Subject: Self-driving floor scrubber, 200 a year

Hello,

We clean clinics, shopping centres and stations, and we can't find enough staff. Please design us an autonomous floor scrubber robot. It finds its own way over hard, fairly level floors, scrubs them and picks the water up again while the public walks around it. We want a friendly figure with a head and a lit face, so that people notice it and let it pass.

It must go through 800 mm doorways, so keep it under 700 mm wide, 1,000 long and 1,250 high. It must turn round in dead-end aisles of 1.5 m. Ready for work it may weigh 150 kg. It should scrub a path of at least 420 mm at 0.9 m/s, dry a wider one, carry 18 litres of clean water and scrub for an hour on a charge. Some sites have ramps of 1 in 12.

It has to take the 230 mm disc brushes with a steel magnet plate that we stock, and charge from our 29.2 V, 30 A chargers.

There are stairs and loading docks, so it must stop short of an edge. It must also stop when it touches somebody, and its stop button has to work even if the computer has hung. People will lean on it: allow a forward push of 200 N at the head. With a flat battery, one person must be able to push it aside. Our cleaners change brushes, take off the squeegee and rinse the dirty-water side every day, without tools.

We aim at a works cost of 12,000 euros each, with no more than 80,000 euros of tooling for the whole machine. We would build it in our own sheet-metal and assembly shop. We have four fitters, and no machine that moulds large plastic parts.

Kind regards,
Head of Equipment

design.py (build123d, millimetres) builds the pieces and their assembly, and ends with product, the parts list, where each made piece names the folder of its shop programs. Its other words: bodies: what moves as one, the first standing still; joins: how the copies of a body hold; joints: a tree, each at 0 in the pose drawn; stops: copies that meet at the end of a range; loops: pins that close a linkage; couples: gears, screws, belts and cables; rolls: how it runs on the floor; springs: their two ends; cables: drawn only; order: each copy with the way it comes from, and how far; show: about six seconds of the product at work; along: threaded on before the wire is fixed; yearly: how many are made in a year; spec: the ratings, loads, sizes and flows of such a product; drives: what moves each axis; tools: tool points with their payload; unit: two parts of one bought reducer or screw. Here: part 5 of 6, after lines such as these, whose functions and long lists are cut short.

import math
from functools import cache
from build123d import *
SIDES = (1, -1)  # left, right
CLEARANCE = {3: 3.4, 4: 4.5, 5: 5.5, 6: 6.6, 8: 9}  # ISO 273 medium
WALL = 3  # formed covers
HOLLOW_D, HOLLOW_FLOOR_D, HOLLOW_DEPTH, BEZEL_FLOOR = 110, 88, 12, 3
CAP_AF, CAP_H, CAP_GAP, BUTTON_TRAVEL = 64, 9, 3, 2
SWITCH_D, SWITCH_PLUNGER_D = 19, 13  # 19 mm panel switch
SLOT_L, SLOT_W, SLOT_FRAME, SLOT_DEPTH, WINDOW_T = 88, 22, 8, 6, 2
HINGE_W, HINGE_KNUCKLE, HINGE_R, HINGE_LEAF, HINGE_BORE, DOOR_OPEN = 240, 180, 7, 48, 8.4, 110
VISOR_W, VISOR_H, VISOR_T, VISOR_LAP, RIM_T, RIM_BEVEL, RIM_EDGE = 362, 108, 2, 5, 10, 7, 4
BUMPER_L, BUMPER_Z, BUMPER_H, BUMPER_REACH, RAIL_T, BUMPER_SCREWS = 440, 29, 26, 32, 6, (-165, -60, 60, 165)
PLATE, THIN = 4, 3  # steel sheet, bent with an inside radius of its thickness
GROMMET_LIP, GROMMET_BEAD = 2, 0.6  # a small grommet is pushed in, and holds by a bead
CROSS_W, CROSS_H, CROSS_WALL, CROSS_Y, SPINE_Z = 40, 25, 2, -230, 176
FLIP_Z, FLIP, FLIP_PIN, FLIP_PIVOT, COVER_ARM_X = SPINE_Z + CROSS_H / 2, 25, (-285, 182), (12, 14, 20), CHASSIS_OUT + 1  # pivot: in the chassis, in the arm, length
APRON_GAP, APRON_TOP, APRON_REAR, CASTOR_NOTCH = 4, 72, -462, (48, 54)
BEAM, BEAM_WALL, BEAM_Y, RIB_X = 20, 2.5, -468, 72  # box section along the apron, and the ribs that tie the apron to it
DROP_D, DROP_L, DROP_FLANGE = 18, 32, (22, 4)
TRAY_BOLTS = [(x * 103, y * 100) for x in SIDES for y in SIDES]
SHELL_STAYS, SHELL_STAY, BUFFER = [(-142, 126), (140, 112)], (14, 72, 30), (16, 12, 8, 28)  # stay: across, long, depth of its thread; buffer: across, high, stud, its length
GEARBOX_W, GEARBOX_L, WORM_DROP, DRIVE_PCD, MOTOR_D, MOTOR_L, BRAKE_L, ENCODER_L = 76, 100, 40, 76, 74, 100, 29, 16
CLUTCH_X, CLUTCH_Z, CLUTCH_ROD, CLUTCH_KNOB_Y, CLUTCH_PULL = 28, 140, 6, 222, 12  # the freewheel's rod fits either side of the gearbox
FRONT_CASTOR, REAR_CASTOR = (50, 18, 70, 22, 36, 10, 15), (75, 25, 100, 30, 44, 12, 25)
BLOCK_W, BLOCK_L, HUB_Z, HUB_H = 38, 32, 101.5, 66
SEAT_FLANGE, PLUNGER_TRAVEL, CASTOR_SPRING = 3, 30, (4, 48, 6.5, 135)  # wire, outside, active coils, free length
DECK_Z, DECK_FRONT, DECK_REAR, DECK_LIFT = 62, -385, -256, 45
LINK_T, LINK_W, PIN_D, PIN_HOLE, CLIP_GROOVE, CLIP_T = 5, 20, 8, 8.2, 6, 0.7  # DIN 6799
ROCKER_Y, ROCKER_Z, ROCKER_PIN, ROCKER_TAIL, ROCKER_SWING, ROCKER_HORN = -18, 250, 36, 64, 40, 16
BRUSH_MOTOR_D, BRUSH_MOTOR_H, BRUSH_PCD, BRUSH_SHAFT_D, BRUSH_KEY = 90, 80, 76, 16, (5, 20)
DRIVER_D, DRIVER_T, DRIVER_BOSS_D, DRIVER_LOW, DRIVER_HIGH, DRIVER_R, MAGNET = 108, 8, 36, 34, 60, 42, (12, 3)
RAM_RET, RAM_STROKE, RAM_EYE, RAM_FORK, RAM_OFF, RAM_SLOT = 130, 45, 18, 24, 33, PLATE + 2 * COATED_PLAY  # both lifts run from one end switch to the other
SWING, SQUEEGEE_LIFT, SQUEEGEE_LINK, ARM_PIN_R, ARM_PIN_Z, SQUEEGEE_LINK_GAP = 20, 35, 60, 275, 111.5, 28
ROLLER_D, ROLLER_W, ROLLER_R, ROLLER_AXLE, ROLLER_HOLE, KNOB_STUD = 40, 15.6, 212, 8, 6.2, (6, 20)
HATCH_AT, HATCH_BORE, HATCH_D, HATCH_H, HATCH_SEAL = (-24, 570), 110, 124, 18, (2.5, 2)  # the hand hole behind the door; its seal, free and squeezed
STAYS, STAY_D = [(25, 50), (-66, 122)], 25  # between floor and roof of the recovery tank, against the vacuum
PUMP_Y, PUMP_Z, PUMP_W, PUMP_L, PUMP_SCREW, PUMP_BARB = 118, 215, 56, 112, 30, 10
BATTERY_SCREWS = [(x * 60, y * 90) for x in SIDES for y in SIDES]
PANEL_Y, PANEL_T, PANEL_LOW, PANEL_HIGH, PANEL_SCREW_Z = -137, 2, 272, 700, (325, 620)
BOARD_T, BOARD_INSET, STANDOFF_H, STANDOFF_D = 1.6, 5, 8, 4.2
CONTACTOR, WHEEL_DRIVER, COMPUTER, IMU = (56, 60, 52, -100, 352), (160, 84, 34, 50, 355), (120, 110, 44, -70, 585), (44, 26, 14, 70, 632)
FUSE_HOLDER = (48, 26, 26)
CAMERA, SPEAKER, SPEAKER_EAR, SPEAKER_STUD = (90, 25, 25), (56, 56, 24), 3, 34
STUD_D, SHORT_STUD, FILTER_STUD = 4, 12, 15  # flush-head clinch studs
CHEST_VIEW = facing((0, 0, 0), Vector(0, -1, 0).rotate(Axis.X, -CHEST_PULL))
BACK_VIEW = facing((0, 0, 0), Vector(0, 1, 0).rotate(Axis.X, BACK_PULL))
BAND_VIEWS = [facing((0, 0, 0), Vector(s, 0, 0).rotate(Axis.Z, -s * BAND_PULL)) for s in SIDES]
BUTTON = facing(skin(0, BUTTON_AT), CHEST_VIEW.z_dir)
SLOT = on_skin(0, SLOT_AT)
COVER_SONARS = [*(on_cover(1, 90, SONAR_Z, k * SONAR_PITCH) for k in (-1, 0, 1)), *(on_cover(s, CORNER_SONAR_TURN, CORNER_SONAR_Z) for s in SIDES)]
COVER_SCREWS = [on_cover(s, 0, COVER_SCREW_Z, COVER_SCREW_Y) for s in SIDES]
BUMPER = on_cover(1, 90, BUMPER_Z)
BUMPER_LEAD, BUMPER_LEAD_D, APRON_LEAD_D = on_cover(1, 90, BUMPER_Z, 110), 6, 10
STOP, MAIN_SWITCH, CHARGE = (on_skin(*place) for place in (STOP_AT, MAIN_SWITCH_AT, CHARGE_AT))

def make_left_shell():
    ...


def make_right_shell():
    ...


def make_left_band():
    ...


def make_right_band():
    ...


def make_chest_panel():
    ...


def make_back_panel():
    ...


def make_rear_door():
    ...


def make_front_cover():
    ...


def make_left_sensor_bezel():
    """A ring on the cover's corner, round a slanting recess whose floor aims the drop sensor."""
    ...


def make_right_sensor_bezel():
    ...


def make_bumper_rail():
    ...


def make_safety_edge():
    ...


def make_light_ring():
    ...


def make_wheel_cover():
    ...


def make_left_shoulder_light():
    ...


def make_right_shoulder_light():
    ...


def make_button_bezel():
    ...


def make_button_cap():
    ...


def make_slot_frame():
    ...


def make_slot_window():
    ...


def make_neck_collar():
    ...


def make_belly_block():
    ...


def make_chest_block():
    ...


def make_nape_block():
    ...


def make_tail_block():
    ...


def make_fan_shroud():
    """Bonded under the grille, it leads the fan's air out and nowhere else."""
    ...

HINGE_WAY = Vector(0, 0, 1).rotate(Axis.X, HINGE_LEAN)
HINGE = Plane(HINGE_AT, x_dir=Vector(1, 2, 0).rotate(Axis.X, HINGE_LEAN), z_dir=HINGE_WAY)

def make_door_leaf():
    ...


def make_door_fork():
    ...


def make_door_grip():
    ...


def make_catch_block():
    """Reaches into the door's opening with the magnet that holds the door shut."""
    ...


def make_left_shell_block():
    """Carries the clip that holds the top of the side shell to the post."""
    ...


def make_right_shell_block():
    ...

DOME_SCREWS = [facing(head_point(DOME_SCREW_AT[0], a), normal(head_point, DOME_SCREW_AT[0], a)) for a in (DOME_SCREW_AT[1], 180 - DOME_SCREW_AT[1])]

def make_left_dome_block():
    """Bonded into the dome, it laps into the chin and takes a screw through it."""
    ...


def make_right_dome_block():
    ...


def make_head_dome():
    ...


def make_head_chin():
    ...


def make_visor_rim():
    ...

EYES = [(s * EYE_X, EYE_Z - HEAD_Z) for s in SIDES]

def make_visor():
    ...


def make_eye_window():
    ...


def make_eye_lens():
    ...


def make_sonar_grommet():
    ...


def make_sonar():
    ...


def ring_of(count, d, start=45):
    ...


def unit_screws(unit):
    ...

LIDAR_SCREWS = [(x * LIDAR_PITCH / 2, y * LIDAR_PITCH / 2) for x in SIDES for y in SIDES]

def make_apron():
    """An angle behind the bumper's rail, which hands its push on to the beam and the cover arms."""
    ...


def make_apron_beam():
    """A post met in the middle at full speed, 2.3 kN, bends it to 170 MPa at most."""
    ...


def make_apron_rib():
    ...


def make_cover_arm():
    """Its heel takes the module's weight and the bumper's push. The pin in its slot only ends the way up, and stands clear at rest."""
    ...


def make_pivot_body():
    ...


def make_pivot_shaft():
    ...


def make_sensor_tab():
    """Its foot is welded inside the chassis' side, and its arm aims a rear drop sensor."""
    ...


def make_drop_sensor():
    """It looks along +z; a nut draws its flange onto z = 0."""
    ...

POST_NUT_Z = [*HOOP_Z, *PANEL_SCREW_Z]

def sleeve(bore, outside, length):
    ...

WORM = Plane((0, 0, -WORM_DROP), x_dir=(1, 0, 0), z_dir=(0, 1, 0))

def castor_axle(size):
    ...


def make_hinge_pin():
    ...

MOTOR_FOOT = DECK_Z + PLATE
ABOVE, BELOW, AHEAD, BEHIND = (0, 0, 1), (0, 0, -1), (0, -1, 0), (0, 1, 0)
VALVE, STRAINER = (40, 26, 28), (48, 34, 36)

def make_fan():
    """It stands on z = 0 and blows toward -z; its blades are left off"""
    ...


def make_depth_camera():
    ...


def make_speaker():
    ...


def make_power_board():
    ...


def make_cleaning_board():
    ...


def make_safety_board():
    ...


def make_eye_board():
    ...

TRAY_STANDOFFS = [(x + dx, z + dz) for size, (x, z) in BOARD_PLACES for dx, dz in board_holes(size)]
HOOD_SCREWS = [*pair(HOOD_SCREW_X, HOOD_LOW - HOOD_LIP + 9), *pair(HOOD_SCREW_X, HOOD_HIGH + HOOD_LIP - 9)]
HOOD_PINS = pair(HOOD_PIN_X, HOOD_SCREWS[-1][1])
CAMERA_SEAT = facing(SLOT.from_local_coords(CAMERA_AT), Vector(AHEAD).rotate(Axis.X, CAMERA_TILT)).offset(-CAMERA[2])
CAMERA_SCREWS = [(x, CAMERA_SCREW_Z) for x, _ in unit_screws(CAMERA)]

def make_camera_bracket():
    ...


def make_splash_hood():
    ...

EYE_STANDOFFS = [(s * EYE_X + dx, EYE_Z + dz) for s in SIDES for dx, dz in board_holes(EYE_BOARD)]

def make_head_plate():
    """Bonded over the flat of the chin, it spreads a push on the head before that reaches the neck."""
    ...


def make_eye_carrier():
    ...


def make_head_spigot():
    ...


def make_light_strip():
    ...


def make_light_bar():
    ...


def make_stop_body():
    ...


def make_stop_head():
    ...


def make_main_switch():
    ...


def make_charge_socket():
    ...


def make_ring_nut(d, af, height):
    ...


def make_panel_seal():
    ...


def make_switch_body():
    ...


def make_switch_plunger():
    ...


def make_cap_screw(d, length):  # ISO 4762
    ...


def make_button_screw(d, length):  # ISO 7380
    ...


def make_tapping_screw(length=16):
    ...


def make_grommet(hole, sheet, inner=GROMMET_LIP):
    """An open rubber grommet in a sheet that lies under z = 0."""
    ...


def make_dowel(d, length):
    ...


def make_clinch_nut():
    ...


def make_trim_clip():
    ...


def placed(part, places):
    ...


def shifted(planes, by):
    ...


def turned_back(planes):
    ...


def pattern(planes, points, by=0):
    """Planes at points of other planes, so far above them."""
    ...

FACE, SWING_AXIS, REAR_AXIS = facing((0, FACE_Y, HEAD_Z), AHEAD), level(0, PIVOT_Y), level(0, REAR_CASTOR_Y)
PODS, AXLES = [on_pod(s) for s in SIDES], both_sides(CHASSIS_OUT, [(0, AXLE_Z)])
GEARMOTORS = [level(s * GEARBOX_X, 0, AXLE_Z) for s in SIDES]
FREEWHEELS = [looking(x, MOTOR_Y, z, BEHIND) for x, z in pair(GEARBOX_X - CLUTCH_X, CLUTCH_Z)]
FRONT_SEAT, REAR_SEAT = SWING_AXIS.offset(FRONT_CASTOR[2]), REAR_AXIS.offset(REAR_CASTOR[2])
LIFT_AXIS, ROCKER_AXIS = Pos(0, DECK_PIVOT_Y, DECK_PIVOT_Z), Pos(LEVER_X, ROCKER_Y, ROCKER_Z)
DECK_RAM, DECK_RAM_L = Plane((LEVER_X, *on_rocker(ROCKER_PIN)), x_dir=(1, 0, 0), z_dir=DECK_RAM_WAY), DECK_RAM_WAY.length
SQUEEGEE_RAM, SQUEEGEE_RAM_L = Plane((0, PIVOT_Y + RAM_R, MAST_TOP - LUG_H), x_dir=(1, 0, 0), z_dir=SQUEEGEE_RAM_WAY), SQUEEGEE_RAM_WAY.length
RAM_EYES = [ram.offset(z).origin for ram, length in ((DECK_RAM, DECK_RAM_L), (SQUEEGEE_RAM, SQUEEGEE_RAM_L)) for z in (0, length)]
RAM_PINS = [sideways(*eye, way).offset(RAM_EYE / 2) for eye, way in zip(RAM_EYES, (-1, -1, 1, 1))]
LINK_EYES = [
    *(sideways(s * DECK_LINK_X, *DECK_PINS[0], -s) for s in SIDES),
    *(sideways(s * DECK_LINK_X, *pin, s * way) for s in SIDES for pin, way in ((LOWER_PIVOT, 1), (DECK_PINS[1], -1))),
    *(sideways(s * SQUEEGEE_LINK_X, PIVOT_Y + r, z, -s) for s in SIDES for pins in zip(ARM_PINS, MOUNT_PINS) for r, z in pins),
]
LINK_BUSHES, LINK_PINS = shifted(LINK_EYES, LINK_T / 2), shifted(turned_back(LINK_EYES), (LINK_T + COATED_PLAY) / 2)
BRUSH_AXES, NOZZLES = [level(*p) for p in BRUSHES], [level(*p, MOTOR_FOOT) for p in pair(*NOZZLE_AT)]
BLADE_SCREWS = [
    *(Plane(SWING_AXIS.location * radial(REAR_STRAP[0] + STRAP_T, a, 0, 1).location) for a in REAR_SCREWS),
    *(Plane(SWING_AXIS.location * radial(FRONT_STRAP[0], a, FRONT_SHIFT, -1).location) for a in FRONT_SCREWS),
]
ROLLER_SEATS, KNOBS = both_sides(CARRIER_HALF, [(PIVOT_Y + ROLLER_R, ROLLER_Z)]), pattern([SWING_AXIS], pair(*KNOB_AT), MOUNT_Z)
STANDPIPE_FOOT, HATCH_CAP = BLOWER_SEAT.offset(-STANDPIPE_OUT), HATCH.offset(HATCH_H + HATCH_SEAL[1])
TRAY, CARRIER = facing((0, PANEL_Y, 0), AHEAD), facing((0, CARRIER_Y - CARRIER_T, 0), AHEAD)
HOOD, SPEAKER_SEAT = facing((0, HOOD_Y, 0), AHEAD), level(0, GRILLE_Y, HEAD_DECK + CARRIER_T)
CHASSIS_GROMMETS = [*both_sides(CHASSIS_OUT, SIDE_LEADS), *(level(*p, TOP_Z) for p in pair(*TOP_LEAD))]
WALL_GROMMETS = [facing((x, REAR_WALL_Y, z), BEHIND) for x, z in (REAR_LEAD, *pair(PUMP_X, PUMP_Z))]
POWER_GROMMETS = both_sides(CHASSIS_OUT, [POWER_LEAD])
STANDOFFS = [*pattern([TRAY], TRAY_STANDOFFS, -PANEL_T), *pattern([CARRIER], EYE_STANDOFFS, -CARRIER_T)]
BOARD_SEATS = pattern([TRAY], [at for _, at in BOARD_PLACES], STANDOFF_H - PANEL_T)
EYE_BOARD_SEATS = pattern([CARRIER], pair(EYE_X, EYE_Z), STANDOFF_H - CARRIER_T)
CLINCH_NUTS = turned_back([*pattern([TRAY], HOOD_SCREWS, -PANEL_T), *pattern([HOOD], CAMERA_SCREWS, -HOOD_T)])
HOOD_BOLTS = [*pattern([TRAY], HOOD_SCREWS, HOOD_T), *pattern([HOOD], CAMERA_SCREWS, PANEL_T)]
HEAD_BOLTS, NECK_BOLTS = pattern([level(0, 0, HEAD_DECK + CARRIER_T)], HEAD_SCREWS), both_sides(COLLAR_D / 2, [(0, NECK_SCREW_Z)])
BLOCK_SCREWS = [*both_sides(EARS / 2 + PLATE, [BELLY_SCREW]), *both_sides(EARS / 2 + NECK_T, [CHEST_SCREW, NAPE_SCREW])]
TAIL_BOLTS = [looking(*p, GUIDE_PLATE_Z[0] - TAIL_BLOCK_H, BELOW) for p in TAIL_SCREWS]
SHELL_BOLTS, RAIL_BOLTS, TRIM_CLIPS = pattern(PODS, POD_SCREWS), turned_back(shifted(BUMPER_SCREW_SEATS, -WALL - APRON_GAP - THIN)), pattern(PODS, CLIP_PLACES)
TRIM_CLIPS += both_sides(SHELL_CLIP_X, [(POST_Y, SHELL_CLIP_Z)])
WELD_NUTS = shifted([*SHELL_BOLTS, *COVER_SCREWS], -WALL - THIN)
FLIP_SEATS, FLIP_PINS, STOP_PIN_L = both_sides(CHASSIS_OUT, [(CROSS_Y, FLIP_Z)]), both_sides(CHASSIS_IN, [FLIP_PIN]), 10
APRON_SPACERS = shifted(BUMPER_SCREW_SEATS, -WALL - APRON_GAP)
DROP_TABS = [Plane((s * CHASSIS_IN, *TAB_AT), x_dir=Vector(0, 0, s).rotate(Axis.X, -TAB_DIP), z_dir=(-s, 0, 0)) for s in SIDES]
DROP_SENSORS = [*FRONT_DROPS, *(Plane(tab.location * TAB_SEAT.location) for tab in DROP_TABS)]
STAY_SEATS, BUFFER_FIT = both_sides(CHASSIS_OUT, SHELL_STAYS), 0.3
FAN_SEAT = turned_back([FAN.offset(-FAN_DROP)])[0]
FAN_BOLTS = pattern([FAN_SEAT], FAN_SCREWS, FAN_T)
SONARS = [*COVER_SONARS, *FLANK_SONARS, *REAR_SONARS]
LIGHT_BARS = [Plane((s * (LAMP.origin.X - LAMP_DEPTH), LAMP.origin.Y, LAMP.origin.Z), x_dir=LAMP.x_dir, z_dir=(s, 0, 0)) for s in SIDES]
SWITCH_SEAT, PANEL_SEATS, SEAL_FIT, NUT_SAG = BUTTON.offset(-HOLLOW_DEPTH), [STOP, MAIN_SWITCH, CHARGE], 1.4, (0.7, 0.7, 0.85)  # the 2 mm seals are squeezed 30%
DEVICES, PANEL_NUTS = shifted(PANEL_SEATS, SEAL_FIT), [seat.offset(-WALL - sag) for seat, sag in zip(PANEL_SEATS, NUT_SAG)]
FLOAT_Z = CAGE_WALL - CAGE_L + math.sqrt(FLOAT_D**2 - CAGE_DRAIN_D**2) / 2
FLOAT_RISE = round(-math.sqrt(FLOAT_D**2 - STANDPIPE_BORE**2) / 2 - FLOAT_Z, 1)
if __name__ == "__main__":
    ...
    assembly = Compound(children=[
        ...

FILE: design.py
        BOARD_SEATS[0] * make_power_board(),  # Power board-1
        BOARD_SEATS[1] * make_cleaning_board(),  # Cleaning board-1
        BOARD_SEATS[2] * make_safety_board(),  # Safety board-1
        *placed(make_eye_board(), EYE_BOARD_SEATS),  # Eye board
        *placed(make_cap_screw(3, 6), shifted(STANDOFFS, STANDOFF_H + BOARD_T)),  # Board screw
        *placed(make_clinch_nut(), CLINCH_NUTS),  # Clinch nut
        *placed(sleeve(3, STANDOFF_D, STANDOFF_H), pattern([TRAY], HOOD_PINS, -PANEL_T)),  # Hood pin
        make_splash_hood(),  # Splash hood-1
        *placed(make_cap_screw(4, 8), HOOD_BOLTS),  # Hood screw
        CAMERA_SEAT * make_depth_camera(),  # Depth camera-1
        make_camera_bracket(),  # Camera bracket-1
        CHEST_VIEW * make_chest_panel(),  # Chest panel-1
        make_belly_block(),  # Belly block-1
        make_chest_block(),  # Chest block-1
        make_button_bezel(),  # Button bezel-1
        SWITCH_SEAT * make_switch_body(),  # Switch body-1
        SWITCH_SEAT * make_switch_plunger(),  # Switch plunger-1
        SWITCH_SEAT.offset(-BEZEL_FLOOR) * make_ring_nut(SWITCH_D, 22, 3),  # Switch nut-1
        SWITCH_SEAT.offset(CAP_GAP) * make_button_cap(),  # Button cap-1
        make_slot_frame(),  # Slot frame-1
        SLOT.offset(-SLOT_DEPTH - WINDOW_T) * make_slot_window(),  # Slot window-1
        BACK_VIEW * make_back_panel(),  # Back panel-1
        make_nape_block(),  # Nape block-1
        make_tail_block(),  # Tail block-1
        make_fan_shroud(),  # Fan shroud-1
        FAN_SEAT * make_fan(),  # Fan-1
        *placed(make_tapping_screw(38), FAN_BOLTS),  # Fan screw
        *placed(make_tapping_screw(), BLOCK_SCREWS),  # Block screw
        *placed(make_cap_screw(4, 25), TAIL_BOLTS),  # Tail screw
        BACK_VIEW * make_rear_door(),  # Rear door-1
        make_door_leaf(),  # Door leaf-1
        make_door_fork(),  # Door fork-1
        HINGE * make_hinge_pin(),  # Hinge pin-1
        make_door_grip(),  # Door grip-1
        make_catch_block(),  # Catch block-1
        DEVICES[0] * make_stop_body(),  # Stop body-1
        DEVICES[0] * make_stop_head(),  # Stop head-1
        DEVICES[1] * make_main_switch(),  # Main switch-1
        DEVICES[2] * make_charge_socket(),  # Charge socket-1
        *placed(make_panel_seal(), shifted(PANEL_SEATS, SEAL_FIT - 2)),  # Panel seal
        *placed(make_ring_nut(22, 27, 6), PANEL_NUTS),  # Panel nut
        make_left_shell(),  # Left shell-1
        make_right_shell(),  # Right shell-1
        make_left_shell_block(),  # Left shell block-1
        make_right_shell_block(),  # Right shell block-1
        BAND_VIEWS[0] * make_left_band(),  # Left band-1
        BAND_VIEWS[1] * make_right_band(),  # Right band-1
        make_left_shoulder_light(),  # Left shoulder light-1
        make_right_shoulder_light(),  # Right shoulder light-1
        *placed(make_light_bar(), LIGHT_BARS),  # Light bar
        *placed(make_button_screw(5, 12), SHELL_BOLTS),  # Shell screw
        *placed(make_wheel_cover(), PODS),  # Wheel cover
        *placed(make_light_ring(), PODS),  # Light ring
        *placed(make_light_strip(), shifted(PODS, 0.5)),  # Light strip
        *placed(make_trim_clip(), TRIM_CLIPS),  # Trim clip
        *placed(make_sonar_grommet(), SONARS),  # Sonar grommet
        *placed(make_sonar(), SONARS),  # Sonar
        *placed(make_cover_arm(), [Pos(X=s * (COVER_ARM_X + PLATE / 2)) for s in SIDES]),  # Cover arm
        make_apron(),  # Apron-1
        Pos(0, BEAM_Y, APRON_TOP + THIN + BEAM / 2) * make_apron_beam(),  # Apron beam-1
        *placed(make_apron_rib(), [Pos(X=s * RIB_X) for s in SIDES]),  # Apron rib
        *placed(sleeve(CLEARANCE[5], 12, APRON_GAP), APRON_SPACERS),  # Apron spacer
        BUMPER_LEAD.offset(-WALL - APRON_GAP) * make_grommet(APRON_LEAD_D, THIN, GROMMET_BEAD),  # Apron grommet-1
        *placed(make_pivot_body(), FLIP_SEATS),  # Pivot body
        *placed(make_pivot_shaft(), FLIP_SEATS),  # Pivot shaft
        *placed(make_dowel(PIN_D, STOP_PIN_L), FLIP_PINS),  # Stop pin
        *placed(make_sensor_tab(), DROP_TABS),  # Sensor tab
        *placed(make_drop_sensor(), DROP_SENSORS),  # Drop sensor
        *placed(make_ring_nut(DROP_D, 24, 4), shifted(DROP_SENSORS, -THIN)),  # Sensor nut
        make_front_cover(),  # Front cover-1
        make_left_sensor_bezel(),  # Left sensor bezel-1
        make_right_sensor_bezel(),  # Right sensor bezel-1
        *placed(make_button_screw(5, 12), COVER_SCREWS),  # Cover screw
        BUMPER * make_bumper_rail(),  # Bumper rail-1
        BUMPER.offset(RAIL_T) * make_safety_edge(),  # Safety edge-1
        *placed(make_button_screw(5, 16), RAIL_BOLTS),  # Rail screw
        make_neck_collar(),  # Neck collar-1
        make_head_spigot(),  # Head spigot-1
        *placed(make_button_screw(5, 20), NECK_BOLTS),  # Neck screw
        make_head_chin(),  # Head chin-1
        make_head_plate(),  # Head plate-1
        make_eye_carrier(),  # Eye carrier-1
        *placed(make_cap_screw(4, 16), HEAD_BOLTS),  # Head screw
        SPEAKER_SEAT * make_speaker(),  # Speaker-1
        make_head_dome(),  # Head dome-1
        make_left_dome_block(),  # Left dome block-1
        make_right_dome_block(),  # Right dome block-1
        *placed(make_tapping_screw(), DOME_SCREWS),  # Dome screw
        FACE * make_visor_rim(),  # Visor rim-1
        FACE.offset(-VISOR_T) * make_visor(),  # Visor-1
        *placed(make_eye_lens(), pattern([FACE], EYES, -VISOR_T)),  # Eye lens
        *placed(make_eye_window(), pattern([FACE], EYES, -VISOR_T)),  # Eye window
    ])


# ================================================================ the product
def copies(name, count=1, first=1):
    return [f"{name}-{k}" for k in range(first, first + count)]


def each(k, *names):
    """Copy k of each of these pieces."""
    return [f"{name}-{k}" for name in names]


def share(k, name, count):
    """The copies of a piece that belong to side k."""
    return copies(name, count, (k - 1) * count + 1)


LEFT, RIGHT = (1, 0, 0), (-1, 0, 0)
HANDS = [(1, "left", LEFT, RIGHT), (2, "right", RIGHT, LEFT)]  # copy, name, outward, inward
STEEL, STAINLESS, SHEET_AL, BAR_AL = "mild steel S235", "stainless steel 304", "aluminium 5052-H32", "aluminium 6061-T6"
WHITE, SILVER, BLACK, GLOW = "#f2f1ec paint", "#a9abad paint", "#101012 plastic", "#b9a6ff plastic"
FRAME = ["Chassis", "Cross tube", "Spine", "Spring peg", "Spring anchor", "Swing stop", "Bump stop", "Shell stay", "Post gusset", "Battery cradle", "Rear wall", "Castor rib", "Castor guide", "Guide plate", "Tail plate", "Sensor tab", "Post", "Neck plate", "Neck tube", "Pod bracket", "Long lug"]
LINKAGE = ["Torque tube", "Lift arm", "Lift lever", "Deck link", "Squeegee link", "Swing hub", "Arm cheek", "Peg plate", "Arm tie", "Mast cap", "Short lug", "Deck rocker"]
MADE = [
    (STEEL, "#202124 paint", [*FRAME, *LINKAGE, "Cover bar", "Cover arm", "Apron", "Apron beam", "Apron rib", "Battery tray"]),
    (STAINLESS, "stainless steel", ["Pivot post", "Wheel shaft", "Castor plunger", "Lift rod", "Link pin", "Actuator pin", "Rocker pin", "Hinge pin", "Mount plate", "Mount cheek", "Slotted lug", "Squeegee carrier", "Chamber rear", "Chamber front", "Squeegee outlet", "Rear strap", "Front strap", "Lower strap", "Upper strap", "Hose holder", "Swing spring"]),
    ("spring steel", "blackened steel", ["Castor spring", "Deck spring"]),
    (BAR_AL, "aluminium", ["Bearing housing", "Inner spacer", "Outer spacer", "Hub spacer", "Spring seat", "Brush driver"]),
    (BAR_AL, WHITE, ["Head spigot"]),
    (SHEET_AL, "aluminium", ["Deck", "Electronics tray", "Splash hood", "Camera bracket", "Head plate", "Eye carrier"]),
    (BAR_AL, SILVER, ["Bumper rail"]),
    ("rubber NR", "#1a1a1a rubber", ["Rear blade", "Front blade"]),
    ("foam", "black rubber", ["Blower gasket", "Basket gasket", "Outlet gasket", "End seal"]),
    ("acetal (POM)", BLACK, ["Squeegee wheel", "Tank lid"]),
    ("HDPE", "#e6e6dc plastic", ["Clean tank"]),
    ("HDPE", "#5b5e63 plastic", ["Recovery tank", "Tank stay"]),
    ("PVC", "#8d949b plastic", ["Standpipe"]),
    ("PP", "#d8d8d2 plastic", ["Debris basket"]),
    ("PA12", "#d8d8d2 plastic", ["Float cage"]),
    ("ABS", "#d8d8d2 plastic", ["Belly block", "Chest block", "Nape block", "Tail block", "Catch block", "Left shell block", "Right shell block", "Left dome block", "Right dome block", "Fan shroud"]),
    ("PA12", WHITE, ["Door leaf", "Door fork", "Door grip", "Exhaust duct"]),
    ("resin", WHITE, ["Neck collar"]),
    ("resin", SILVER, ["Button bezel", "Slot frame"]),
    ("resin", BLACK, ["Left sensor bezel", "Right sensor bezel"]),
    ("ABS", "chrome", ["Button cap"]),
    ("resin", GLOW, ["Left shoulder light", "Right shoulder light"]),
    ("resin", "#20f0b0 plastic", ["Eye lens"]),
    ("acrylic", GLOW, ["Light ring"]),
    ("acrylic", BLACK, ["Visor", "Eye window", "Slot window"]),
    ("ABS", WHITE, ["Left shell", "Right shell", "Chest panel", "Back panel", "Rear door", "Wheel cover", "Head dome", "Head chin", "Visor rim"]),
    ("ABS", SILVER, ["Left band", "Right band"]),
    ("ABS", BLACK, ["Front cover"]),
    ("FR4", "green", ["Power board", "Cleaning board", "Safety board", "Eye board"]),
]
STANDARD = {
    "ISO4762 M3x6": ["Board screw"], "ISO4762 M3x10": ["Lidar screw"], "ISO4762 M4x8": ["Unit screw", "Hood screw"], "ISO4762 M4x10": ["Fitting screw"],
    "ISO4762 M4x16": ["Head screw"], "ISO4762 M4x25": ["Tail screw"], "ISO4762 M5x12": ["Pump screw"], "ISO4762 M5x16": ["Strap screw", "Tray screw"], "ISO4762 M5x30": ["Blower screw"],
    "ISO4762 M6x12": ["Motor screw"], "ISO4762 M6x16": ["Driver screw"], "ISO4762 M8x25": ["Drive bolt"],
    "ISO7380 M4x10": ["Blade screw"], "ISO7380 M5x16": ["Rail screw"], "ISO7380 M5x12": ["Shell screw", "Cover screw", "Cradle screw"], "ISO7380 M5x20": ["Neck screw"], "ISO7380 M6x12": ["Battery screw"], "ISO7380 M8x16": ["Wheel screw"],
    "ISO10511 M4": ["Lock nut"], "ISO10511 M6": ["Roller nut"],
    "TAPPING 4.2x16": ["Block screw", "Dome screw"], "TAPPING 4.2x38": ["Fan screw"], "BEARING 6204": ["Inner ring", "Outer ring"], "DIN6799 6": ["Pin clip"], "DIN6799 9": ["Rod clip"], "ISO2338 8x20": ["Driver pin"], "ISO2338 8x10": ["Stop pin"],
    "MAGNET 12x3": ["Magnet"], "STANDOFF M3x8": ["Standoff", "Hood pin"], "CLINCH M4": ["Clinch nut"], "ORING 82x3": ["Lid seal"],
}
WET_FASTENERS, RUSTLESS = ("ISO4762", "ISO7380", "ISO10511", "ISO2338", "DIN6799", "TAPPING"), {"material": STAINLESS, "finish": "stainless steel"}  # A2 throughout
PITCH = {3: 0.5, 4: 0.7, 5: 0.8, 6: 1, 8: 1.25, 10: 1.5, 12: 1.75, 18: 1, 19: 1, 22: 1.5, HATCH_D: 3}


def bought(name, material, finish, grams, threads=(), **more):
    return {"bought": name, "material": material, "finish": finish, "grams": grams, **({"threads": threads} if threads else {}), **more}


def thread(d, start, end, male=False):
    return {"male": male, "d": d, "pitch": PITCH[d], "from": start, "to": end}


def stud(d, z0, z1, male=True):
    return [thread(d, (0, 0, z0), (0, 0, z1), male)]


def tapped(d, points, z0, z1):
    return [thread(d, (*p, z0), (*p, z1)) for p in points]


def cased(name, size, finish, grams, material="PA6"):
    return bought(name, material, finish, grams, tapped(4, unit_screws(size), 0, 9))


GEARMOTOR = "brushless motor 24 V 300 W 3000 rpm with worm gearbox 40:1, spring brake 1 N m, encoder and freewheel clutch with detent"
BRUSH_MOTOR = "flat DC motor 24 V 150 W with planetary gearbox 11:1, 270 rpm, sealed"
ACTUATOR = "electric linear actuator 24 V 750 N, 10 mm/s, stroke 45, long fork, self-locking, with end switches and a self-resetting fuse that carries 3 A and trips below the stall current"
CASTORS = ["stem castor 50 x 18 with polyamide wheel and M10 x 15 stud, 100 kg", "stem castor 75 x 25 with M12 x 25 stud, 60 kg"]
WHEEL = "drive wheel 250 x 50, polyurethane on aluminium, bore 20 with keyway"
FRICTION_PIVOT = "press-in torque hinge insert 12 x 25, knurled, 5 N m"
HARD_STAINLESS = {"material": "precipitation-hardened stainless steel A286, 35 HRC", "finish": "stainless steel"}  # studs of it clinch into 304, which is 92 HRB at most
BREAKER = "electronic circuit breaker 30 A 32 V with a minus link, which resets when its supply is switched off"
PUSH_SWITCH, STOP_BUTTON = "panel push button 19 mm, momentary, 1 NO", "latching emergency stop switch for a 22 mm hole, 40 mm mushroom, 2 NC"
BOUGHT = {
    "Gearbox case": bought(GEARMOTOR, "aluminium A380", "#8d949b paint", 1500, [thread(8, (s * GEARBOX_W / 2, *p), (s * (GEARBOX_W / 2 - 16), *p)) for s in SIDES for p in ring_of(4, DRIVE_PCD)]),
    "Worm wheel": bought(GEARMOTOR, "phosphor bronze", "bronze", 650),
    "Wheel motor": bought(GEARMOTOR, "steel", "black paint", 1500),
    "Wheel rotor": bought(GEARMOTOR, "steel", "bright steel", 900),
    "Wheel brake": bought(GEARMOTOR, "steel", "zinc steel", 350),
    "Wheel encoder": bought(GEARMOTOR, "PA6", "black plastic", 40),
    "Freewheel rod": bought(GEARMOTOR, "steel", "red paint", 55),
    "Wheel centre": bought(WHEEL, "aluminium A356", "aluminium", 1100),
    "Tyre": bought(WHEEL, "polyurethane", "#3a3a3c plastic", 900),
    "Shaft circlip": bought("retaining ring for a 20 mm shaft, DIN 471", "spring steel", "blackened steel", 1.3),
    "Bore circlip": bought("retaining ring for a 47 mm bore, DIN 472", "spring steel", "blackened steel", 6.5),
    "Shaft seal": bought("rotary shaft seal 30 x 47 x 7, type A, nbr", "rubber", "black rubber", 16),
    "Gearbox key": bought("feather key, form A, 6 x 6 x 32, steel C45", "steel C45", "bright steel", 8.7),
    "Wheel key": bought("feather key, form B, 6 x 6 x 22, steel C45", "steel C45", "bright steel", 6.2),
    "Brush key": bought("feather key, form A, 5 x 5 x 20, steel C45", "steel C45", "bright steel", 3.7),
    "Wheel washer": bought("large or penny washer ISO7093 M8, 24 x 2, zinc steel", "mild steel", "zinc steel", 6.2),
    "Driver washer": bought("large or penny washer ISO7093 M6, 18 x 1.6, zinc steel", "mild steel", "zinc steel", 2.8),
    "Stud washer": bought("large or penny washer ISO7093 M6, 18 x 1.6, stainless", STAINLESS, "stainless steel", 2.8),
    "Rod shim": bought("shim ring 12 x 18 x 1, DIN 988, stainless", STAINLESS, "stainless steel", 1.1),
    "Big bush": bought("flanged plain bush 20 x 23 x 16.5, flange 30, plastic", "filled pa6 with solid lubricant", "dark grey plastic", 3),
    "Tube bush": bought("flanged plain bush 12 x 14 x 12, flange 20, plastic", "filled pa6 with solid lubricant", "dark grey plastic", 0.9),
    "Link bush": bought("flanged plain bush 8 x 10 x 5.5, flange 15, plastic", "filled pa6 with solid lubricant", "dark grey plastic", 0.4),
    "Front castor head": bought(CASTORS[0], "zinc steel", "zinc steel", 37, stud(FRONT_CASTOR[5], 0, FRONT_CASTOR[6])),
    "Front castor fork": bought(CASTORS[0], "zinc steel", "zinc steel", 57),
    "Front castor wheel": bought(CASTORS[0], "PA6", "#3a3a3c plastic", 39),
    "Rear castor head": bought(CASTORS[1], "zinc steel", "zinc steel", 69, stud(REAR_CASTOR[5], 0, REAR_CASTOR[6])),
    "Rear castor fork": bought(CASTORS[1], "zinc steel", "zinc steel", 118),
    "Rear castor wheel": bought(CASTORS[1], "rubber", "#3a3a3c rubber", 101),
    "Actuator housing": bought(ACTUATOR, "aluminium A380", "#8d949b paint", 620),
    "Actuator rod": bought(ACTUATOR, STAINLESS, "stainless steel", 130),
    "Brush motor": bought(BRUSH_MOTOR, "steel", "black paint", 1900, tapped(6, ring_of(4, BRUSH_PCD), MOTOR_FOOT, MOTOR_FOOT + 12)),
    "Brush shaft": bought(BRUSH_MOTOR, "steel", "bright steel", 270, stud(6, DRIVER_LOW + 0.5, DRIVER_LOW + 18, False)),
    "Brush": bought("disc brush 230 with steel magnet plate, polypropylene bristle 0.35", "PP with a steel plate", "#26282c plastic", 620),
    "Nozzle": bought("drip nozzle M8 for 6 mm tube", "brass", "brass", 12, stud(8, 0, -9)),
    "Nozzle nut": bought("thin nut M8, ISO 4035, stainless", STAINLESS, "stainless steel", 3, stud(8, 0, -4, False)),
    "Shoulder screw": bought("shoulder screw 8 x 16, M6, ISO 7379, A2", STAINLESS, "stainless steel", 13.5, stud(6, 0, -11)),
    "Star knob": bought("star knob 32 with M6 brass bush, DIN 6336", "pa6, glass-filled", "black plastic", 12, stud(6, 0, 13, False)),
    "Knob stud": bought("weld stud M6 x 20, ISO 13918, A2", STAINLESS, "stainless steel", 4.4, stud(6, PLATE, KNOB_STUD[1])),
    "Filter stud": {"bought": f"STUD M4x{FILTER_STUD}", **HARD_STAINLESS},
    "Short stud": {"bought": f"STUD M4x{SHORT_STUD}", **HARD_STAINLESS},
    "Shell buffer": bought("rubber buffer 16 x 12 with an M8 x 28 steel stud", "rubber EPDM", "black rubber", 14, stud(BUFFER[2], -BUFFER[1], -BUFFER[1] - BUFFER[3])),
    "Tank barb": bought("spin-weld hose barb 8 mm", "HDPE", "#e6e6dc plastic", 2),
    "Drain barb": bought("spin-weld elbow with a 25 mm hose barb", "HDPE", "#e6e6dc plastic", 22),
    "Inlet elbow": bought("spin-weld suction elbow 38 mm with spout and a 32 mm hose barb", "HDPE", "#5b5e63 plastic", 75),
    "Level switch": bought("side-entry float switch 24 V with sealing grommet", "PP in a rubber grommet", "white plastic", 18),
    "Filler neck": bought("spin-weld filler neck 48 mm with a 12 mm overflow spout", "HDPE", "#e6e6dc plastic", 24),
    "Filler cap": bought("vented push-in filler cap 48 mm", "rubber EPDM", "#2a62c8 rubber", 25),
    "Hatch neck": bought("weld-in inspection port, 110 mm clear", "HDPE", "#5b5e63 plastic", 62, stud(HATCH_D, 4, HATCH_H)),
    "Hatch cap": bought("screw cap of a 110 mm inspection port", "PP", "#2a62c8 plastic", 60, stud(HATCH_D, 0, 3 - HATCH_H, False)),
    "Hatch seal": bought("flat sealing ring 110 x 124 x 2.5", "rubber EPDM", "black rubber", 7),
    "Tank nut": bought("closed-end sealing rivet nut M5 with flat head, for walls of 4 to 6.5, stainless", STAINLESS, "stainless steel", 4, stud(5, -8, -19, False)),
    "Post nut": bought("rivet nut M5 with flat head, for walls of 0.5 to 3", "zinc steel", "zinc steel", 2, stud(5, -4.5, -12, False)),
    "Weld nut": bought("hexagon nut M5, ISO 4032, bare steel", "mild steel", "#202124 paint", 1.2, stud(5, 0, -4.7, False)),
    "Cradle nut": bought("hexagon nut M5, ISO 4032, bare steel", "mild steel", "#202124 paint", 1.2, stud(5, 0, -4.7, False)),
    "Blower spacer": bought("aluminium spacer 5.3 x 10 x 6", "aluminium", "aluminium", 1),
    "Drain cuff": bought("drain hose cuff with a 25 mm barb and screw cap", "rubber EPDM", "#2a62c8 rubber", 25),
    "Blower fuse": cased(BREAKER, FUSE_HOLDER, "black plastic", 60),
    "Cleaning fuse": cased(BREAKER, FUSE_HOLDER, "black plastic", 60),
    "Charge guard": cased("sealed ideal-diode module 32 V with a 40 A fuse", FUSE_HOLDER, "black plastic", 70),
    "Float ball": bought("float ball 50 mm, thick-walled", "PP", "#e8b420 plastic", 40),
    "Blower": bought("bypass vacuum blower 24 V 500 W, 17 kPa, brushless with its driver", "aluminium A380", "#8d949b paint", 1900),
    "Muffler": bought("press-on muffler 36 mm, lined with demister foam", "ABS", "black plastic", 110),
    "Strap pad": bought("self-adhesive closed-cell foam tape 20 x 6, 100 long", "foam", "black rubber", 1.5),
    "Filter set": bought("three-stage water filter 100, 75 and 50 micron on a bracket", "PP", "#2a62c8 plastic", 620),
    "Pump": bought("diaphragm pump 24 V 20 W, 1.5 l/min", "PA6", "black plastic", 560, [thread(5, (x * PUMP_W / 2, y * PUMP_SCREW, 0), (x * (PUMP_W / 2 - 10), y * PUMP_SCREW, 0)) for x in SIDES for y in SIDES]),
    "Solenoid valve": cased("solenoid valve 24 V 5 W, normally closed, for 8 mm tube", VALVE, "black plastic", 130),
    "Strainer": cased("in-line strainer with shut-off tap, for 8 mm tube", STRAINER, "#2a62c8 plastic", 70),
    "Main fuse": cased("bolt-down fuse 80 A 32 V in a splash-proof holder with a minus link", FUSE_HOLDER, "black plastic", 60),
    "Battery": bought("lithium iron phosphate battery 25.6 V 60 Ah with protection board, thermistor and a 120 A socket", "ABS", "#30343a plastic", 14000, tapped(6, BATTERY_SCREWS, 0, 12)),
    "Battery plug": bought("keyed two-pole battery plug 120 A with cable seals", "PC", "#b3261e plastic", 85),
    "Fan": bought("axial fan 80 x 25, 12 V 4 W, 100 m3/h, IP55, with finger guard", "PBT", "black plastic", 85),
    "Lidar": bought("2D scanning lidar 12 V 4 W, 25 m", "PC", "black plastic", 230, tapped(3, LIDAR_SCREWS, 0, -8)),
    "Contactor": cased("contactor 100 A with mirror contact, coil 24 V 4 W", CONTACTOR, "black plastic", 190),
    "Wheel driver": cased("dual brushless motor driver 24 V 2 x 30 A with CAN, inrush limiter, safe torque off and a forward-enable input", WHEEL_DRIVER, "aluminium", 620, "aluminium 6063-T6"),
    "Computer": cased("fanless navigation computer 12 V 25 W with Wi-Fi and 4G", COMPUTER, "#30343a paint", 780, "aluminium 6063-T6"),
    "Inertial unit": cased("six-axis inertial unit 5 V, USB", IMU, "#c0281e plastic", 22),
    "Depth camera": cased("stereo depth camera 5 V 3 W, USB", CAMERA, "#30343a paint", 75, "aluminium 6063-T6"),
    "Speaker": bought("boxed speaker 5 V 3 W with amplifier", "ABS", "black plastic", 70),
    "Switch body": bought(PUSH_SWITCH, STAINLESS, "stainless steel", 18, stud(SWITCH_D, 0, -14)),
    "Switch plunger": bought(PUSH_SWITCH, STAINLESS, "stainless steel", 5),
    "Switch nut": bought("thin panel nut M19 x 1", "brass", "nickel", 3, stud(SWITCH_D, 0, -3, False)),
    "Stop body": bought(STOP_BUTTON, "PA6", "#f2c500 plastic", 42, stud(22, 0, -14)),
    "Stop head": bought(STOP_BUTTON, "PA6", "red plastic", 14),
    "Main switch": bought("battery isolator switch 100 A 32 V, 22 mm panel mount", "PA6", "black plastic", 85, stud(22, 0, -14)),
    "Charge socket": bought("charge socket 29.2 V 30 A with sprung cap and a pilot contact that the plug opens, 22 mm panel mount", "PA6", "black plastic", 35, stud(22, 0, -14)),
    "Panel seal": bought("flat sealing ring 22 x 30 x 2", "rubber EPDM", "black rubber", 1),
    "Panel nut": bought("thin panel nut M22 x 1.5", "PA6", "grey plastic", 2, stud(22, 0, -6, False)),
    "Light bar": bought("LED bar 12 V 1 W, violet-blue", "PC", "white plastic", 8),
    "Light strip": bought("side-emitting LED strip 12 V 4 W, violet-blue, self-adhesive", "PVC", GLOW, 14),
    "Trim clip": bought("split trim clip for 8 mm holes", "PA6", "white plastic", 0.6),
    "Chassis grommet": bought("open rubber grommet for a 26 mm hole in 4 mm sheet", "rubber EPDM", "black rubber", 2),
    "Wall grommet": bought("open rubber grommet for a 26 mm hole in 3 mm sheet", "rubber EPDM", "black rubber", 2),
    "Power grommet": bought("open rubber grommet for a 42 mm hole in 4 mm sheet", "rubber EPDM", "black rubber", 3),
    "Hood grommet": bought("open rubber grommet for a 12 mm hole in 1.5 mm sheet", "rubber EPDM", "black rubber", 0.6),
    "Apron grommet": bought("push-in rubber grommet for a 10 mm hole in 3 mm sheet", "rubber EPDM", "black rubber", 0.6),
    "Sonar grommet": bought("sonar grommet 16 x 20", "rubber EPDM", "#101012 rubber", 2),
    "Sonar": bought("ultrasonic range sensor 16 mm, 5 V, waterproof", "aluminium", "chrome", 9),
    "Safety edge": bought("self-adhesive rubber safety edge 440 mm, normally closed contact chain, 2 A", "rubber EPDM", "#101012 rubber", 260),
    "Drop sensor": bought("laser time-of-flight drop sensor M18 with front flange, 5 V, 30 to 2000 mm, taught to the floor, waterproof", "PBT", "black plastic", 22, stud(DROP_D, 0, 2 - DROP_L)),
    "Sensor nut": bought("thin nut M18 x 1", "PA6", "grey plastic", 2, stud(DROP_D, 0, -4, False)),
    "Pivot body": bought(FRICTION_PIVOT, STAINLESS, "stainless steel", 13),
    "Pivot shaft": bought(FRICTION_PIVOT, STAINLESS, "stainless steel", 9),
    "Apron spacer": bought("steel spacer 5.5 x 12 x 4, bare", "mild steel", "#202124 paint", 2.8),
}

GEARMOTOR_PARTS = ("Gearbox case", "Worm wheel", "Wheel motor", "Wheel rotor", "Wheel brake", "Wheel encoder", "Freewheel rod")
LINKS = ["left deck link", "right deck link", "left upper link", "left lower link", "right upper link", "right lower link"]
LINK_COPIES = [*copies("Deck link", 2), *copies("Squeegee link", 4)]


def pins(*numbers):
    return [name for k in numbers for name in each(k, "Link pin", "Pin clip")]


def ram_pin(k):
    return [f"Actuator pin-{k}", f"Pin clip-{len(LINK_PINS) + k}"]


ROCKER_CLIP = f"Pin clip-{len(LINK_PINS) + len(RAM_PINS) + 1}"

BODIES = {
    "frame": ["Chassis-1"],
    **{f"{hand} wheel": [*each(k, "Wheel shaft", "Worm wheel", "Inner spacer", "Shaft circlip", "Gearbox key", "Wheel key", "Wheel centre", "Tyre", "Wheel washer", "Wheel screw"), *share(k, "Inner ring", 2)] for k, hand, *_ in HANDS},
    **{f"{hand} rotor": each(k, "Wheel rotor") for k, hand, *_ in HANDS},
    **{f"{hand} freewheel": each(k, "Freewheel rod") for k, hand, *_ in HANDS},
    **{f"{end} {part}": [f"{end.title()} castor {part}-1"] for end in ("front", "rear") for part in ("fork", "wheel")},
    "plunger": ["Castor plunger-1", "Spring seat-1", "Castor spring-1", "Rear castor head-1", "Shaft circlip-3"],
    "lift arms": ["Torque tube-1", "Lift lever-1", *copies("Lift arm", 2), *copies("Tube bush", 2), *copies("Link bush", 2)],
    **{body: [link_copy, *copies("Link bush", 2, 2 * k + 3)] for k, (body, link_copy) in enumerate(zip(LINKS, LINK_COPIES))},
    "deck": ["Deck-1", *copies("Brush motor", 2), *copies("Motor screw", 8), *copies("Nozzle", 2), *copies("Nozzle nut", 2), *pins(1, 2, 4, 6)],
    **{f"{hand} brush": [*each(k, "Brush shaft", "Brush key", "Brush driver", "Driver washer", "Driver screw", "Brush"), *share(k, "Driver pin", 3), *share(k, "Magnet", 3)] for k, hand, *_ in HANDS},
    "rocker": ["Deck rocker-1"],
    "deck actuator": ["Actuator housing-1", *ram_pin(1)],
    "deck rod": ["Actuator rod-1", *ram_pin(2)],
    "swing arm": [*each(1, "Swing hub", "Peg plate", "Arm tie", "Mast cap", "Short lug"), "Spring peg-2", *copies("Arm cheek", 2), *copies("Big bush", 2), *pins(7, 9, 11, 13)],
    "squeegee": [
        *each(1, "Mount plate", "Squeegee carrier", "Chamber rear", "Chamber front", "Squeegee outlet", "Outlet gasket", "Rear blade", "Front blade", "Rear strap", "Front strap"),
        "Slotted lug-1", *copies("Mount cheek", 2), *copies("Blade screw", len(BLADE_SCREWS)), *(name for k in (1, 2) for name in each(k, "Shoulder screw", "Roller nut", "Knob stud", "Stud washer", "Star knob", "End seal")), *pins(8, 10, 12, 14),
    ],
    "squeegee actuator": ["Actuator housing-2", *ram_pin(3)],
    "squeegee rod": ["Actuator rod-2", *ram_pin(4)],
    **{f"{hand} roller": each(k, "Squeegee wheel") for k, hand, *_ in HANDS},
    "front module": [
        *each(1, "Front cover", "Left sensor bezel", "Right sensor bezel", "Cover bar", "Apron", "Apron beam", "Apron grommet", "Bumper rail", "Safety edge"), *copies("Weld nut", 2, len(SHELL_BOLTS) + 1),
        *(name for piece in ("Cover arm", "Pivot shaft", "Cover screw", "Apron rib", "Drop sensor", "Sensor nut") for name in copies(piece, 2)),
        *(name for piece in ("Apron spacer", "Rail screw") for name in copies(piece, len(BUMPER_SCREWS))), *(name for piece in ("Sonar", "Sonar grommet") for name in copies(piece, len(COVER_SONARS))),
    ],
    "float": ["Float ball-1"],
    "door": [*each(1, "Rear door", "Door leaf", "Door grip"), "Magnet-7"],
    "button": each(1, "Switch plunger", "Button cap"),
    "stop head": ["Stop head-1"],
}


def joined(how, first, others):
    return [[other, first, how] for other in ([others] if isinstance(others, str) else others)]


JOINS = [
    # MIG welds, with 309L wire at the stainless pivot post; TIG on the stainless squeegee; spin welds on the tanks
    *joined("weld", "Chassis-1", [*each(1, "Cross tube", "Rear wall", "Spring anchor"), *copies("Long lug", 2), *copies("Battery cradle", 2), *copies("Post", 2), *copies("Pod bracket", 2)]),
    *joined("weld", "Chassis-1", [*copies("Bump stop", 2), *copies("Sensor tab", 2), *copies("Shell stay", len(STAY_SEATS))]),
    *joined("weld", "Rear wall-1", copies("Battery cradle", 2)),
    *joined("weld", "Spine-1", each(1, "Cross tube", "Pivot post", "Spring peg")),
    *joined("weld", "Cross tube-1", copies("Swing stop", 2)),
    *(join for k in (1, 2) for join in joined("weld", f"Post gusset-{k}", ["Chassis-1", f"Post-{k}"])),
    *(join for rib in copies("Castor rib", 2) for join in joined("weld", rib, each(1, "Chassis", "Rear wall", "Tail plate", "Guide plate"))),
    *joined("weld", "Castor guide-1", each(1, "Tail plate", "Guide plate")),
    *joined("weld", "Neck plate-1", [*copies("Post", 2), "Neck tube-1"]),
    *joined("weld", "Torque tube-1", [*copies("Lift arm", 2), "Lift lever-1"]),
    *(join for cheek in copies("Arm cheek", 2) for join in joined("weld", cheek, each(1, "Swing hub", "Peg plate", "Arm tie", "Mast cap"))),
    *joined("weld", "Peg plate-1", "Spring peg-2"),
    *joined("weld", "Apron-1", [*copies("Apron spacer", len(BUMPER_SCREWS)), *copies("Apron rib", 2), "Apron beam-1"]),
    *joined("weld", "Mast cap-1", "Short lug-1"),
    *joined("weld", "Mount plate-1", [*copies("Mount cheek", 2), *each(1, "Slotted lug", "Squeegee outlet")]),
    *joined("weld", "Squeegee carrier-1", [*each(1, "Chamber rear", "Chamber front"), *copies("Stud washer", 2), *copies("Knob stud", 2)]),
    *joined("glue", "Squeegee carrier-1", copies("End seal", 2)),
    *joined("glue", "Mount plate-1", "Outlet gasket-1"),
    *joined("weld", "Clean tank-1", ["Tank barb-1", "Tank barb-3", "Filler neck-1"]),
    *joined("weld", "Recovery tank-1", ["Tank barb-2", "Drain barb-1", "Inlet elbow-1", "Hatch neck-1", *copies("Tank stay", len(STAYS))]),
    *(join for k in (1, 2) for join in (
        *joined("press", f"Wheel shaft-{k}", share(k, "Inner ring", 2)),
        *joined("snap", f"Wheel shaft-{k}", f"Shaft circlip-{k}"),
        *joined("snap", f"Bearing housing-{k}", f"Bore circlip-{k}"),
        *joined("press", f"Bearing housing-{k}", f"Shaft seal-{k}"),
        *joined("glue", f"Wheel shaft-{k}", f"Wheel screw-{k}"),  # medium threadlocker, as on every screw that has no lock nut
        *joined("glue", f"Brush shaft-{k}", f"Driver screw-{k}"),
        *joined("press", "Torque tube-1", f"Tube bush-{k}"),
        *joined("snap", "Lift rod-1", f"Rod clip-{k}"),
        *joined("press", f"Lift arm-{k}", f"Link bush-{k}"),
        *joined("press", f"Brush driver-{k}", share(k, "Driver pin", 3)),
        *joined("glue", f"Brush driver-{k}", share(k, "Magnet", 3)),
        *joined("magnet", f"Brush-{k}", share(k, "Magnet", 3)),
        *joined("glue", f"Wheel cover-{k}", each(k, "Light ring", "Light strip")),
        *joined("glue", f"Wheel cover-{k}", share(k, "Trim clip", 3)),
        *joined("crimp", f"Post-{k}", share(k, "Post nut", len(POST_NUT_Z))),
        *joined("weld", f"Pod bracket-{k}", share(k, "Weld nut", 2)),
        *joined("weld", "Cover bar-1", f"Weld nut-{len(SHELL_BOLTS) + k}"),
        *joined("weld", f"Cover arm-{k}", ["Cover bar-1", "Apron-1", "Apron beam-1"]),
        *joined("weld", f"Battery cradle-{k}", share(k, "Cradle nut", 2)),
        *joined("press", "Chassis-1", each(k, "Pivot body", "Stop pin")),
        *joined("press", f"Cover arm-{k}", f"Pivot shaft-{k}"),
    )),
    *(join for k, link_copy in enumerate(LINK_COPIES) for join in joined("press", link_copy, copies("Link bush", 2, 2 * k + 3))),
    *joined("press", "Swing hub-1", copies("Big bush", 2)),
    *joined("press", "Castor guide-1", copies("Big bush", 2, 3)),
    *joined("snap", "Castor plunger-1", "Shaft circlip-3"),
    *joined("snap", "Clean tank-1", ["Level switch-1", "Level switch-3"]),
    *joined("snap", "Filler neck-1", "Filler cap-1"),
    *joined("snap", "Recovery tank-1", "Level switch-2"),
    *joined("crimp", "Recovery tank-1", copies("Tank nut", 3)),
    *joined("press", "Debris basket-1", "Basket gasket-1"),
    *joined("rests", "Recovery tank-1", "Basket gasket-1"),
    *joined("snap", "Hose holder-1", "Drain cuff-1"),
    *joined("rests", "Debris basket-1", "Tank lid-1"),
    *joined("press", "Tank lid-1", "Lid seal-1"),
    *joined("press", "Blower-1", "Muffler-1"),
    *joined("glue", "Blower-1", each(1, "Standpipe", "Blower gasket")),
    *joined("snap", "Standpipe-1", "Float cage-1"),
    *joined("press", "Battery-1", "Battery plug-1"),
    *joined("glue", "Muffler-1", "Exhaust duct-1"),
    *joined("glue", "Lower strap-1", copies("Strap pad", 2)),
    *joined("glue", "Upper strap-1", copies("Strap pad", 2, 3)),
    *joined("press", "Electronics tray-1", [*copies("Standoff", len(TRAY_STANDOFFS)), *copies("Clinch nut", len(HOOD_SCREWS)), *copies("Hood pin", 2)]),
    *joined("press", "Eye carrier-1", [*copies("Standoff", len(EYE_STANDOFFS), len(TRAY_STANDOFFS) + 1), *copies("Short stud", 2, 3)]),
    *joined("press", "Upper strap-1", [*copies("Filter stud", 2), *copies("Short stud", 2)]),
    *joined("snap", "Chassis-1", [*copies("Chassis grommet", len(CHASSIS_GROMMETS)), *copies("Power grommet", len(POWER_GROMMETS))]),
    *joined("snap", "Rear wall-1", copies("Wall grommet", len(WALL_GROMMETS))),
    *joined("snap", "Splash hood-1", "Hood grommet-1"),
    *joined("snap", "Apron-1", "Apron grommet-1"),
    *joined("press", "Splash hood-1", copies("Clinch nut", len(CAMERA_SCREWS), len(HOOD_SCREWS) + 1)),
    # methacrylate adhesive on the covers
    *joined("glue", "Chest panel-1", each(1, "Belly block", "Chest block", "Button bezel", "Slot frame")),
    *joined("glue", "Slot frame-1", "Slot window-1"),
    *joined("glue", "Switch plunger-1", "Button cap-1"),
    *joined("glue", "Back panel-1", each(1, "Nape block", "Tail block", "Catch block", "Door fork", "Fan shroud")),
    *joined("glue", "Front cover-1", each(1, "Left sensor bezel", "Right sensor bezel")),
    *joined("glue", "Rear door-1", [*each(1, "Door leaf", "Door grip"), "Magnet-7"]),
    *joined("glue", "Catch block-1", "Magnet-8"),
    *(join for k, hand, *_ in HANDS for join in (
        *joined("glue", f"{hand.title()} shell-1", each(1, f"{hand.title()} band", f"{hand.title()} shoulder light", f"{hand.title()} shell block")),
        *joined("glue", f"{hand.title()} shell block-1", f"Trim clip-{6 + k}"),
        *joined("snap", f"Post-{k}", f"Trim clip-{6 + k}"),
        *joined("glue", f"{hand.title()} shoulder light-1", f"Light bar-{k}"),
        *joined("snap", f"{hand.title()} shell-1", share(k, "Trim clip", 3)),
        *joined("snap", f"{hand.title()} shell-1", f"Sonar grommet-{len(COVER_SONARS) + k}"),
    )),
    *joined("snap", "Front cover-1", copies("Sonar grommet", len(COVER_SONARS))),
    *joined("snap", "Back panel-1", copies("Sonar grommet", 2, len(SONARS) - 1)),
    *([*each(k, "Sonar", "Sonar grommet"), "press"] for k in range(1, len(SONARS) + 1)),
    *joined("glue", "Bumper rail-1", "Safety edge-1"),
    *joined("glue", "Head chin-1", "Head plate-1"),
    *joined("glue", "Head dome-1", each(1, "Left dome block", "Right dome block")),  # dome and face lift off the chin as one, after two screws
    *joined("glue", "Visor rim-1", each(1, "Head dome", "Visor")),
    *joined("glue", "Visor-1", copies("Eye lens", 2)),
    *([*each(k, "Eye window", "Eye lens"), "glue"] for k in (1, 2)),
]


def joint(name, on, moves, at, axis, kind="hinge", **more):
    return {"name": name, "type": kind, "on": on, "moves": moves, "at": list(at), "axis": list(axis), **more}


DECK_STROKE, SQUEEGEE_STROKE = (math.floor(10 * (length - RAM_RET)) / 10 for length in (DECK_RAM_L, SQUEEGEE_RAM_L))
JOINTS = [
    *(joint(f"{hand} wheel", "frame", f"{hand} wheel", AXLES[k - 1].origin, LEFT) for k, hand, *_ in HANDS),
    *(joint(f"{hand} rotor", "frame", f"{hand} rotor", GEARMOTORS[k - 1].origin + WORM.origin, BEHIND) for k, hand, *_ in HANDS),
    *(joint(f"{hand} freewheel", "frame", f"{hand} freewheel", FREEWHEELS[k - 1].origin, BEHIND, "slide", range=[0, CLUTCH_PULL], holds_by=each(k, "Gearbox case", "Freewheel rod")) for k, hand, *_ in HANDS),
    joint("front swivel", "frame", "front fork", FRONT_SEAT.origin, ABOVE),
    joint("front roll", "front fork", "front wheel", FRONT_SEAT.origin + castor_axle(FRONT_CASTOR).origin, LEFT),
    joint("suspension", "frame", "plunger", REAR_SEAT.origin, ABOVE, "slide", range=[0, PLUNGER_TRAVEL]),
    joint("rear swivel", "plunger", "rear fork", REAR_SEAT.origin, ABOVE),
    joint("rear roll", "rear fork", "rear wheel", REAR_SEAT.origin + castor_axle(REAR_CASTOR).origin, LEFT),
    joint("deck float", "frame", "rocker", ROCKER_AXIS.position, LEFT, range=[0, ROCKER_SWING]),
    joint("deck actuator", "rocker", "deck actuator", RAM_EYES[0], LEFT),
    joint("deck lift", "deck actuator", "deck rod", RAM_EYES[1], -DECK_RAM.z_dir, "slide", range=[DECK_STROKE - RAM_STROKE, DECK_STROKE], after={"deck float": 0}),
    joint("lift arms", "frame", "lift arms", LIFT_AXIS.position, RIGHT),
    joint("deck", "lift arms", "deck", LINK_EYES[0].origin, LEFT),
    *(joint(body, "frame" if "deck" in body else "swing arm", body, eye.origin, LEFT) for body, eye in zip(LINKS, LINK_EYES[2::2])),
    *(joint(f"{hand} brush", "deck", f"{hand} brush", BRUSH_AXES[k - 1].offset(DECK_Z).origin, ABOVE) for k, hand, *_ in HANDS),
    joint("squeegee swing", "frame", "swing arm", SWING_AXIS.offset(HUB_Z).origin, ABOVE, range=[-SWING, SWING]),
    joint("squeegee actuator", "swing arm", "squeegee actuator", RAM_EYES[2], LEFT),
    joint("squeegee lift", "squeegee actuator", "squeegee rod", RAM_EYES[3], -SQUEEGEE_RAM.z_dir, "slide", range=[SQUEEGEE_STROKE - RAM_STROKE, SQUEEGEE_STROKE]),
    joint("squeegee", LINKS[2], "squeegee", LINK_EYES[7].origin, LEFT),
    *(joint(f"{hand} roller", "squeegee", f"{hand} roller", ROLLER_SEATS[k - 1].origin, LEFT) for k, hand, *_ in HANDS),
    joint("float", "frame", "float", STANDPIPE_FOOT.offset(FLOAT_Z).origin, ABOVE, "slide", range=[0, FLOAT_RISE], holds_by="load"),
    joint("front flip", "frame", "front module", (0, CROSS_Y, FLIP_Z), RIGHT, range=[0, FLIP], holds_by=each(1, "Pivot body", "Pivot shaft")),
    joint("door", "frame", "door", HINGE.origin, -HINGE_WAY, range=[0, DOOR_OPEN], holds_by="hand"),  # shut, two magnets hold it
    joint("button", "frame", "button", SWITCH_SEAT.origin, -BUTTON.z_dir, "slide", range=[0, BUTTON_TRAVEL], holds_by=each(1, "Switch body", "Switch plunger")),
    joint("stop", "frame", "stop head", STOP.origin, -STOP.z_dir, "slide", range=[0, 5], holds_by=each(1, "Stop body", "Stop head")),
]
LOOPS = [
    *({"between": [body, "deck" if "deck" in body else "squeegee"], "at": list(eye.origin), "axis": LEFT} for body, eye in zip(LINKS, LINK_EYES[3::2]) if body != LINKS[2]),
    {"between": ["deck rod", "lift arms"], "at": list(RAM_EYES[1]), "axis": LEFT},
    {"between": ["squeegee rod", "squeegee"], "at": list(RAM_EYES[3]), "axis": LEFT},
]


def put(names, way=ABOVE, travel=80):
    return {"put": [names] if isinstance(names, str) else names, "from": list(way), "travel": travel}


def led(names, *moves):
    """A step along several straight moves, from the place outward."""
    return {"put": [names] if isinstance(names, str) else names, "path": [list(move) for move in moves]}


def along(name, planes, first=1, travel=40):
    """Screws, pins and bushes, each along its own axis; those that lie alike share a step."""
    ways = {}
    for k, plane in enumerate(planes, first):
        ways.setdefault(tuple(round(v, 4) + 0 for v in plane.z_dir), []).append(f"{name}-{k}")
    return [put(names, way, travel) for way, names in ways.items()]


def group(name, first, *steps):
    return {"group": name, "steps": [{"put": [first] if isinstance(first, str) else first}, *steps]}


def pinned(*numbers):
    return [step for k in numbers for step in (*along("Link pin", [LINK_PINS[k - 1]], k, 16), put(f"Pin clip-{k}", BELOW, 14))]


def ram_pinned(k):
    return [*along("Actuator pin", [RAM_PINS[k - 1]], k, 30), put(ram_pin(k)[1], BELOW, 14)]


def sensor_steps(k):
    way = DROP_SENSORS[k - 1].z_dir
    return [put(f"Drop sensor-{k}", way, 60), put(f"Sensor nut-{k}", -way, DROP_L)]


def bushed_link(k, way, travel):
    return [group(LINKS[k], LINK_COPIES[k], *along("Link bush", LINK_BUSHES[2 * k + 2 : 2 * k + 4], 2 * k + 3)), put(f"@{LINKS[k]}", way, travel)]


def drive_steps(k, hand, out, inward):
    inner_bearing, outer_bearing = (each(n, "Inner ring", "Outer ring") for n in (2 * k - 1, 2 * k))
    return [
        group(
            f"{hand} hub", f"Wheel shaft-{k}", put(outer_bearing, inward, 120), put(each(k, "Inner spacer"), inward, 110), put(each(k, "Outer spacer"), inward, 110), put(inner_bearing, inward, 100),
            put(each(k, "Shaft circlip"), inward), put(each(k, "Bearing housing"), inward, 140), put(each(k, "Bore circlip"), out), put(each(k, "Shaft seal"), out), put(each(k, "Gearbox key", "Wheel key")),
        ),
        put(each(k, *GEARMOTOR_PARTS), BELOW, 200), put(f"@{hand} hub", out, 120), put(share(k, "Drive bolt", 4), out),
        put(each(k, "Wheel centre", "Tyre"), out), put(each(k, "Wheel washer"), out), put(each(k, "Wheel screw"), out),
    ]


def brush_steps(k, hand, *_):
    return [
        put(each(k, "Brush motor", "Brush shaft")), put(share(k, "Motor screw", 4), BELOW), put(each(k, "Brush key"), BEHIND, 20),
        group(f"{hand} driver", f"Brush driver-{k}", put(share(k, "Driver pin", 3), BELOW), put(share(k, "Magnet", 3), BELOW)),
        put(f"@{hand} driver", BELOW), put(each(k, "Driver washer"), BELOW), put(each(k, "Driver screw"), BELOW),
    ]


def flank_steps(k, hand, out, inward):
    sonar, side = len(COVER_SONARS) + k, hand.title()
    return [
        group(
            f"{hand} flank", f"{side} shell-1", put(f"{side} band-1", out, 200), put(f"{side} shoulder light-1", out), put(f"Light bar-{k}", inward), put(f"{side} shell block-1", inward), put(f"Trim clip-{6 + k}", inward),
            *along("Sonar grommet", [SONARS[sonar - 1]], sonar), *along("Sonar", [SONARS[sonar - 1]], sonar),
        ),
        put(f"@{hand} flank", out, 250), put(share(k, "Shell screw", 2), PODS[k - 1].z_dir),
        group(f"{hand} pod", f"Wheel cover-{k}", *(put(names, -PODS[k - 1].z_dir) for names in (each(k, "Light strip"), each(k, "Light ring"), share(k, "Trim clip", 3)))),
        put(f"@{hand} pod", PODS[k - 1].z_dir),
    ]


ORDER = [
    # the frame is welded, then coated
    {"put": ["Chassis-1"]}, put(copies("Long lug", 2), BELOW, 250), put("Spring anchor-1", BELOW, 120), put("Cross tube-1", AHEAD), put("Rear wall-1", BEHIND, 150), put(copies("Battery cradle", 2), BELOW, 250), put(copies("Cradle nut", len(TRAY_BOLTS)), travel=15),
    group("castor carrier", "Castor guide-1", put("Tail plate-1"), put("Guide plate-1"), put("Castor rib-1", LEFT), put("Castor rib-2", RIGHT)), put("@castor carrier", BEHIND, 150),
    group("nose", "Spine-1", put(each(1, "Pivot post", "Spring peg"), BELOW)), put("@nose", AHEAD), put(copies("Sensor tab", 2), BEHIND), put(copies("Swing stop", 2), BELOW),
    put("Bump stop-1", LEFT), put("Bump stop-2", RIGHT), *along("Shell stay", STAY_SEATS),
    put(copies("Pod bracket", 2)), put(copies("Post", 2)), put(copies("Post gusset", 2)), put("Neck plate-1"), put("Neck tube-1"), *along("Weld nut", turned_back(WELD_NUTS[:-2]), travel=15),
    group(
        "front frame", "Apron-1", *along("Apron spacer", APRON_SPACERS), put(copies("Apron rib", 2), BEHIND), put("Apron beam-1"), put("Cover arm-1", LEFT), put("Cover arm-2", RIGHT), put("Cover bar-1"),
        *along("Weld nut", turned_back(WELD_NUTS[-2:]), len(WELD_NUTS) - 1, 15), put("Apron grommet-1", BUMPER.z_dir),
    ),
